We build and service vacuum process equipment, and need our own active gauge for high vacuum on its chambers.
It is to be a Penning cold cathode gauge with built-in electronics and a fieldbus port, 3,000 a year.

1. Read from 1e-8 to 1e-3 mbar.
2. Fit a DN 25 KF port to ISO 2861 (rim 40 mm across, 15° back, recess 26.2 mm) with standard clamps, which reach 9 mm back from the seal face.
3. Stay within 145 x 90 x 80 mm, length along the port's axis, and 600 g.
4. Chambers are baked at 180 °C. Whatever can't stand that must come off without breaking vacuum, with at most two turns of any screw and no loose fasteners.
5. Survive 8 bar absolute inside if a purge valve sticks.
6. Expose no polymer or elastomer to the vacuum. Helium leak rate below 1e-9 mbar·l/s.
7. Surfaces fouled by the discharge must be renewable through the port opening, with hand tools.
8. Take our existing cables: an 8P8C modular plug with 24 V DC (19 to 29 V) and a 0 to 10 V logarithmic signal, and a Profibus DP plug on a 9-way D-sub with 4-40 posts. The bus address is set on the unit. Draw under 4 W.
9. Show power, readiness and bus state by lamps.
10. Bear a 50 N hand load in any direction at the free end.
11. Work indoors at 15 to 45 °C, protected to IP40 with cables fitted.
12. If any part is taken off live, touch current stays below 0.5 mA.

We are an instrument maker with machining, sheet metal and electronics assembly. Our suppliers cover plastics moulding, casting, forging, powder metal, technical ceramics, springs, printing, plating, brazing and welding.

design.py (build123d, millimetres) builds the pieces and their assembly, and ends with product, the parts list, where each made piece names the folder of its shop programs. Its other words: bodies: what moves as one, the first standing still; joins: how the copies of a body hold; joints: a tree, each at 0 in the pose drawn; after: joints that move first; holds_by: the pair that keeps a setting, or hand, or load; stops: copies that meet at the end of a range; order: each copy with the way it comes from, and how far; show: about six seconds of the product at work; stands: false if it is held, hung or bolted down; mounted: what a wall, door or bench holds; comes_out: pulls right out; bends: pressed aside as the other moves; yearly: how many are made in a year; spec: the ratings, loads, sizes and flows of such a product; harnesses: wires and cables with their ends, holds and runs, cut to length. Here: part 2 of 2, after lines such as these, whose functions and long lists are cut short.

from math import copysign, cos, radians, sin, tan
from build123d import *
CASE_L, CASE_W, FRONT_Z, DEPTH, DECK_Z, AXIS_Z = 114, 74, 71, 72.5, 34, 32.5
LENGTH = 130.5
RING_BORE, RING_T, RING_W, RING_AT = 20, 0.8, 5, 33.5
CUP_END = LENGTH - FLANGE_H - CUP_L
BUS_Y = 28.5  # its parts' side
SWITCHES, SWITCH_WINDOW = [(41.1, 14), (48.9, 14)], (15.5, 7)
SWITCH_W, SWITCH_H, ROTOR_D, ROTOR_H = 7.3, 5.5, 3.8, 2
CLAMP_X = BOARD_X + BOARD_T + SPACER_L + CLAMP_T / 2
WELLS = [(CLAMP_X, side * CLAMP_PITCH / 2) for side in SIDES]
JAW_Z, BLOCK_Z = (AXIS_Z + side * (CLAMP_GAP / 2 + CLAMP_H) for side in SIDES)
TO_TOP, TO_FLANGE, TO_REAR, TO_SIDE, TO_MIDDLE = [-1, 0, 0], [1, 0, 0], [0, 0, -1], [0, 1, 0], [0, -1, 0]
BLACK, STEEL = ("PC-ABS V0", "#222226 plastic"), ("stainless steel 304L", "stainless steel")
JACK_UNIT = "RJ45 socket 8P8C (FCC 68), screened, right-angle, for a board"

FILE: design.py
DSUB_UNIT = "D-sub 9 socket, straight, for a board, with 4-40 screwlocks"
SWITCH_UNIT = "rotary code switch BCD 7 x 7, 10 detents, J-leads"
ON_GAUGE_BOARD = ["Anode contact-1", "Earth spring-1", "Modular socket-1", "Modular socket screen-1", "Power LED-1", "Ready LED-1"]
ON_BUS_BOARD = ["D-sub socket-1", "D-sub shell-1", "Address switch-1", "Address switch-2", "Bus LED-1", "Bus LED-2"]
VACUUM = ["Flange-1", "Chamber tube-1", "Cell cap-1", "Sealing sleeve-1", "Insulator-1", "Feedthrough pin-1"]


def made(name, material, finish, **more):
    return {name: {"folder": name.lower().replace(" ", "_"), "material": material, "finish": finish, **more}}


def put(copies, way=None, travel=30):
    return {"put": copies.split(", "), **({"from": way, "travel": travel} if way else {})}


product = {
    "name": "Penning cold cathode vacuum gauge",
    "yearly": 3000,
    "pieces": {
        **made("Case", *BLACK),
        **made("Top cover", *BLACK),
        **made("Rear cover", *BLACK),
        **made("Side insert", *BLACK),
        **made("Flange", *STEEL),
        **made("Chamber tube", *STEEL),
        **made("Cell cap", *STEEL),
        **made("Cell socket", *STEEL),
        **made("Sealing sleeve", "nickel alloy Kovar", "nickel"),
        **made("Insulator", "ceramic Al2O3", "white ceramic"),
        **made("Feedthrough pin", "nickel alloy Kovar", "nickel"),
        **made("Ceramic disc", "ceramic Al2O3", "white ceramic"),
        **made("Anode stem", *STEEL),
        **made("Anode ring", *STEEL),
        **made("Ignition aid", *STEEL),
        **made("Cathode", "titanium grade 2", "titanium", flexible=True),
        **made("Magnet housing", *BLACK),
        **made("Yoke", "mild steel S235", "zinc steel"),
        **made("Gauge board", "FR4", "green"),
        **made("Bus board", "FR4", "green"),
        **made("Clamp block", "aluminium 6061-T6", "nickel"),
        **made("Clamp jaw", "aluminium 6061-T6", "nickel"),
        **made("Anode contact", "phosphor bronze", "gold", flexible=True),
        **made("Earth spring", "phosphor bronze", "tin", flexible=True),
        "Magnet": {"bought": "hard ferrite segment magnet Y30, Br 0.38 T, 18 x 25 x 9.45, ground to 0.1",
                   "material": "ceramic ferrite magnet", "finish": "dark grey ceramic", "grams": 19},
        "Clamp screw": {"bought": "ISO7045 M3x25"},
        "Block screw": {"bought": "ISO7045 M3x10"},
        "Wave washer": {"bought": "DIN137 M3"},
        "Jaw washer": {"bought": "DIN137 M3"},  # these wave washers hold the loosened jaw open
        "Spacer": {"bought": "spacer 3.2 x 6 x 1.5, nickel-plated brass", "material": "brass C360", "finish": "nickel", "grams": 0.3},
        "Case screw": {"bought": "TAPPING 2.5x22"},
        "Board screw": {"bought": "TAPPING 2.2x6.5"},
        "Modular socket": {"bought": JACK_UNIT, "material": "PBT-GF30 V0", "finish": "black plastic", "grams": 3},
        "Modular socket screen": {"bought": JACK_UNIT, "material": "brass C260", "finish": "nickel", "grams": 2},
        "Modular socket contacts": {"bought": JACK_UNIT, "material": "phosphor bronze", "finish": "gold", "grams": 0.2},
        "D-sub socket": {"bought": DSUB_UNIT, "material": "PBT-GF30 V0", "finish": "#d8401e plastic", "grams": 3},
        "D-sub shell": {"bought": DSUB_UNIT, "material": "steel", "finish": "nickel", "grams": 6},
        "Address switch": {"bought": SWITCH_UNIT, "finish": "grey plastic", "grams": 0.5},
        "Switch rotor": {"bought": SWITCH_UNIT, "finish": "#ddd5ae plastic", "grams": 0.1},
        "Power LED": {"bought": "orange LED 5 mm, 2 V 20 mA, right-angle leads", "finish": "clear", "grams": 0.3},
        "Ready LED": {"bought": "green LED 5 mm, 2 V 20 mA, right-angle leads", "finish": "clear", "grams": 0.3},
        "Bus LED": {"bought": "green LED 5 mm, 2 V 20 mA", "finish": "clear", "grams": 0.3},
    },
    "bodies": {
        "cell": [*VACUUM, "Cell socket-1", "Ceramic disc-1", "Anode stem-1", "Anode ring-1", "Ignition aid-1", "Cathode-1"],
        "magnet": ["Magnet housing-1", "Yoke-1", "Magnet-1", "Magnet-2"],
        "electronics": ["Case-1", "Top cover-1", "Rear cover-1", "Side insert-1", "Gauge board-1", *ON_GAUGE_BOARD, "Modular socket contacts-1",
                        "Clamp block-1", "Clamp jaw-1", "Block screw-1", "Block screw-2", "Wave washer-1", "Wave washer-2",
                        "Jaw washer-1", "Jaw washer-2", "Spacer-1", "Spacer-2", "Case screw-1", "Case screw-2",
                        "Bus board-1", *ON_BUS_BOARD, "Board screw-1", "Board screw-2", "Board screw-3", "Board screw-4"],
        "screw 1": ["Clamp screw-1"], "screw 2": ["Clamp screw-2"],
        "tens": ["Switch rotor-1"], "units": ["Switch rotor-2"],
    },
    "joins": [
        ["Top cover-1", "Case-1", "snap"], ["Rear cover-1", "Case-1", "snap"], ["Rear cover-1", "Top cover-1", "snap"],
        # Gold-copper vacuum brazes at the vacuum end of each gap, then laser welds through the whole wall, which leave no crevice
        # A slotted mandrel holds the pin's tang central and parallel to the cap's long sides while the sleeve is welded
        ["Insulator-1", "Sealing sleeve-1", "braze"], ["Feedthrough pin-1", "Insulator-1", "braze"],
        ["Sealing sleeve-1", "Cell cap-1", "weld"], ["Cell socket-1", "Cell cap-1", "weld"],
        ["Cell cap-1", "Chamber tube-1", "weld"], ["Chamber tube-1", "Flange-1", "weld"],
        ["Ignition aid-1", "Anode stem-1", "weld"], ["Anode ring-1", "Anode stem-1", "weld"],
        ["Anode stem-1", "Feedthrough pin-1", "press"],  # slit jaws that spring onto the pin's land and pull off with pliers
        ["Cathode-1", "Chamber tube-1", "clamp"],  # its arms spring outward against the wall
        ["Magnet-1", "Yoke-1", "glue"], ["Magnet-2", "Yoke-1", "glue"], ["Yoke-1", "Magnet housing-1", "glue"],
        *[[copy, "Gauge board-1", "solder"] for copy in ON_GAUGE_BOARD],
        *[[copy, "Bus board-1", "solder"] for copy in ON_BUS_BOARD],
    ],
    "joints": [
        *[{"name": f"screw {k}", "type": "screw", "on": "electronics", "moves": f"screw {k}", "at": [x, y, JAW_Z],
           "axis": TO_REAR, "pitch": 0.5, "range": [0, 540]} for k, (x, y) in enumerate(WELLS, 1)],
        {"name": "pull off", "type": "slide", "on": "cell", "moves": "electronics", "at": [CLAMP_X, 0, AXIS_Z], "axis": TO_TOP,
         "range": [0, 85], "comes_out": True, "after": {"screw 1": 540, "screw 2": 540}, "holds_by": ["Clamp jaw-1", "Cell socket-1"]},
        {"name": "magnet", "type": "slide", "on": "cell", "moves": "magnet", "at": [CUP_END, 0, AXIS_Z], "axis": TO_TOP,
         "range": [0, 80], "comes_out": True, "after": {"screw 1": 540, "screw 2": 540, "pull off": 85}},
        *[{"name": name, "type": "hinge", "on": "electronics", "moves": name, "at": [x, BUS_Y + SWITCH_H, z], "axis": TO_SIDE,
           "holds_by": [f"Switch rotor-{k}", f"Address switch-{k}"]} for k, name, (x, z) in zip((1, 2), ("tens", "units"), SWITCHES)],
    ],
    "stops": [{"joint": "pull off", "at": 0, "between": ["Case-1", "Magnet housing-1"]},
              {"joint": "magnet", "at": 0, "between": ["Magnet housing-1", "Flange-1"]}],
    "bends": [["Earth spring-1", "Cell socket-1"], ["Anode contact-1", "Feedthrough pin-1"]],
    "harnesses": [{
        "name": "Board link", "after": "@bus board",
        "ends": {"gauge": {"board": "Gauge board-1", "ref": "J2"}, "bus": {"board": "Bus board-1", "ref": "J2"}},
        "runs": [["gauge", 32, "bus"]],
        "wires": [[net, f"gauge.{k}", f"bus.{k}", f"AWG28 {colour}", amps] for k, (net, colour, amps) in enumerate(
            [("+5V", "red", 0.15), ("GND", "black", 0.15), ("SIGNAL", "white", 0.01), ("READY", "green", 0.01), ("BUS_ON", "yellow", 0.01)], 1)],
    }],
    "order": [
        {"group": "feedthrough", "steps": [put("Insulator-1"), put("Sealing sleeve-1", TO_TOP), put("Feedthrough pin-1", TO_TOP, 40)]},
        {"group": "anode", "steps": [put("Anode stem-1"), put("Ignition aid-1", TO_TOP), put("Anode ring-1", TO_FLANGE)]},
        {"group": "magnet", "steps": [put("Yoke-1"), put("Magnet-1, Magnet-2", TO_FLANGE), put("Magnet housing-1", TO_TOP, 40)]},
        {"group": "cell", "steps": [
            put("@feedthrough"), put("Cell cap-1", TO_FLANGE), put("Cell socket-1", TO_TOP), put("Chamber tube-1", TO_FLANGE),
            put("Flange-1", TO_FLANGE), put("Ceramic disc-1", TO_FLANGE, 80), put("@anode", TO_FLANGE, 80),
            put("Cathode-1", TO_FLANGE, 60), put("@magnet", TO_TOP, 90)]},
        {"group": "gauge board", "steps": [
            put("Gauge board-1"), put("Modular socket-1, Modular socket screen-1, Modular socket contacts-1", TO_TOP),
            put("Power LED-1, Ready LED-1", TO_TOP), put("Anode contact-1, Earth spring-1", TO_FLANGE),
            put("Spacer-1, Spacer-2", TO_FLANGE), put("Clamp block-1", TO_FLANGE), put("Wave washer-1, Wave washer-2", TO_TOP),
            put("Block screw-1, Block screw-2", TO_TOP), put("Jaw washer-1, Jaw washer-2", TO_FLANGE),
            put("Clamp jaw-1", TO_FLANGE), put("Clamp screw-1, Clamp screw-2", TO_REAR, 45)]},  # slack until the cell is in
        {"group": "bus board", "steps": [
            put("Bus board-1"), put("D-sub socket-1, D-sub shell-1", TO_SIDE), put("Address switch-1, Switch rotor-1", TO_SIDE),
            put("Address switch-2, Switch rotor-2", TO_SIDE), put("Bus LED-1, Bus LED-2", TO_SIDE),
            put("Side insert-1", TO_SIDE), put("Board screw-1, Board screw-2, Board screw-3, Board screw-4", TO_MIDDLE)]},
        put("Case-1"), put("@gauge board", TO_REAR, 80), put("Case screw-1, Case screw-2", TO_REAR, 65), put("@bus board", TO_REAR, 40),
        put("@cell", TO_FLANGE, 90),  # the trimmers are set to this cell before the covers shut them in
        put("Top cover-1", TO_TOP), put("Rear cover-1", TO_REAR, 40),
    ],
    "show": [{"move": {"tens": 72, "units": 180}, "seconds": 1}, {"light": True, "seconds": 1.5}, {"light": False, "seconds": 0.2},
             {"move": {"screw 1": 540, "screw 2": 540}, "seconds": 0.6}, {"move": {"pull off": 85}, "seconds": 1.4},
             {"move": {"pull off": 0}, "seconds": 1.2}, {"move": {"screw 1": 0, "screw 2": 0}, "seconds": 0.6}],
    "stands": False, "mounted": ["Flange-1"],  # in use the chamber's KF clamp carries it
    "spec": {
        "size": [LENGTH, 80, 73], "grams": 500, "volts": 24, "watts": 3, "ip": 40,
        "mates": [["Flange-1", "KF25 flange", [LENGTH, 0, AXIS_Z], TO_FLANGE]],
        "vacuum": VACUUM, "wetted": [*VACUUM, "Ceramic disc-1", "Anode stem-1", "Anode ring-1", "Ignition aid-1", "Cathode-1"],
        "mbar": 1e-9, "bake_c": 200, "bar": 10, "range_c": [10, 50],  # only the bare cell is baked
        "flows": [{"of": "vacuum", "bar": 1, "in": [LENGTH - 1, 0, AXIS_Z], "out": [LENGTH - RING_AT, 0, AXIS_Z], "bore": 3}],
        "loads": [{"in": "Chamber tube-1", "bar": 10}],
    },
}
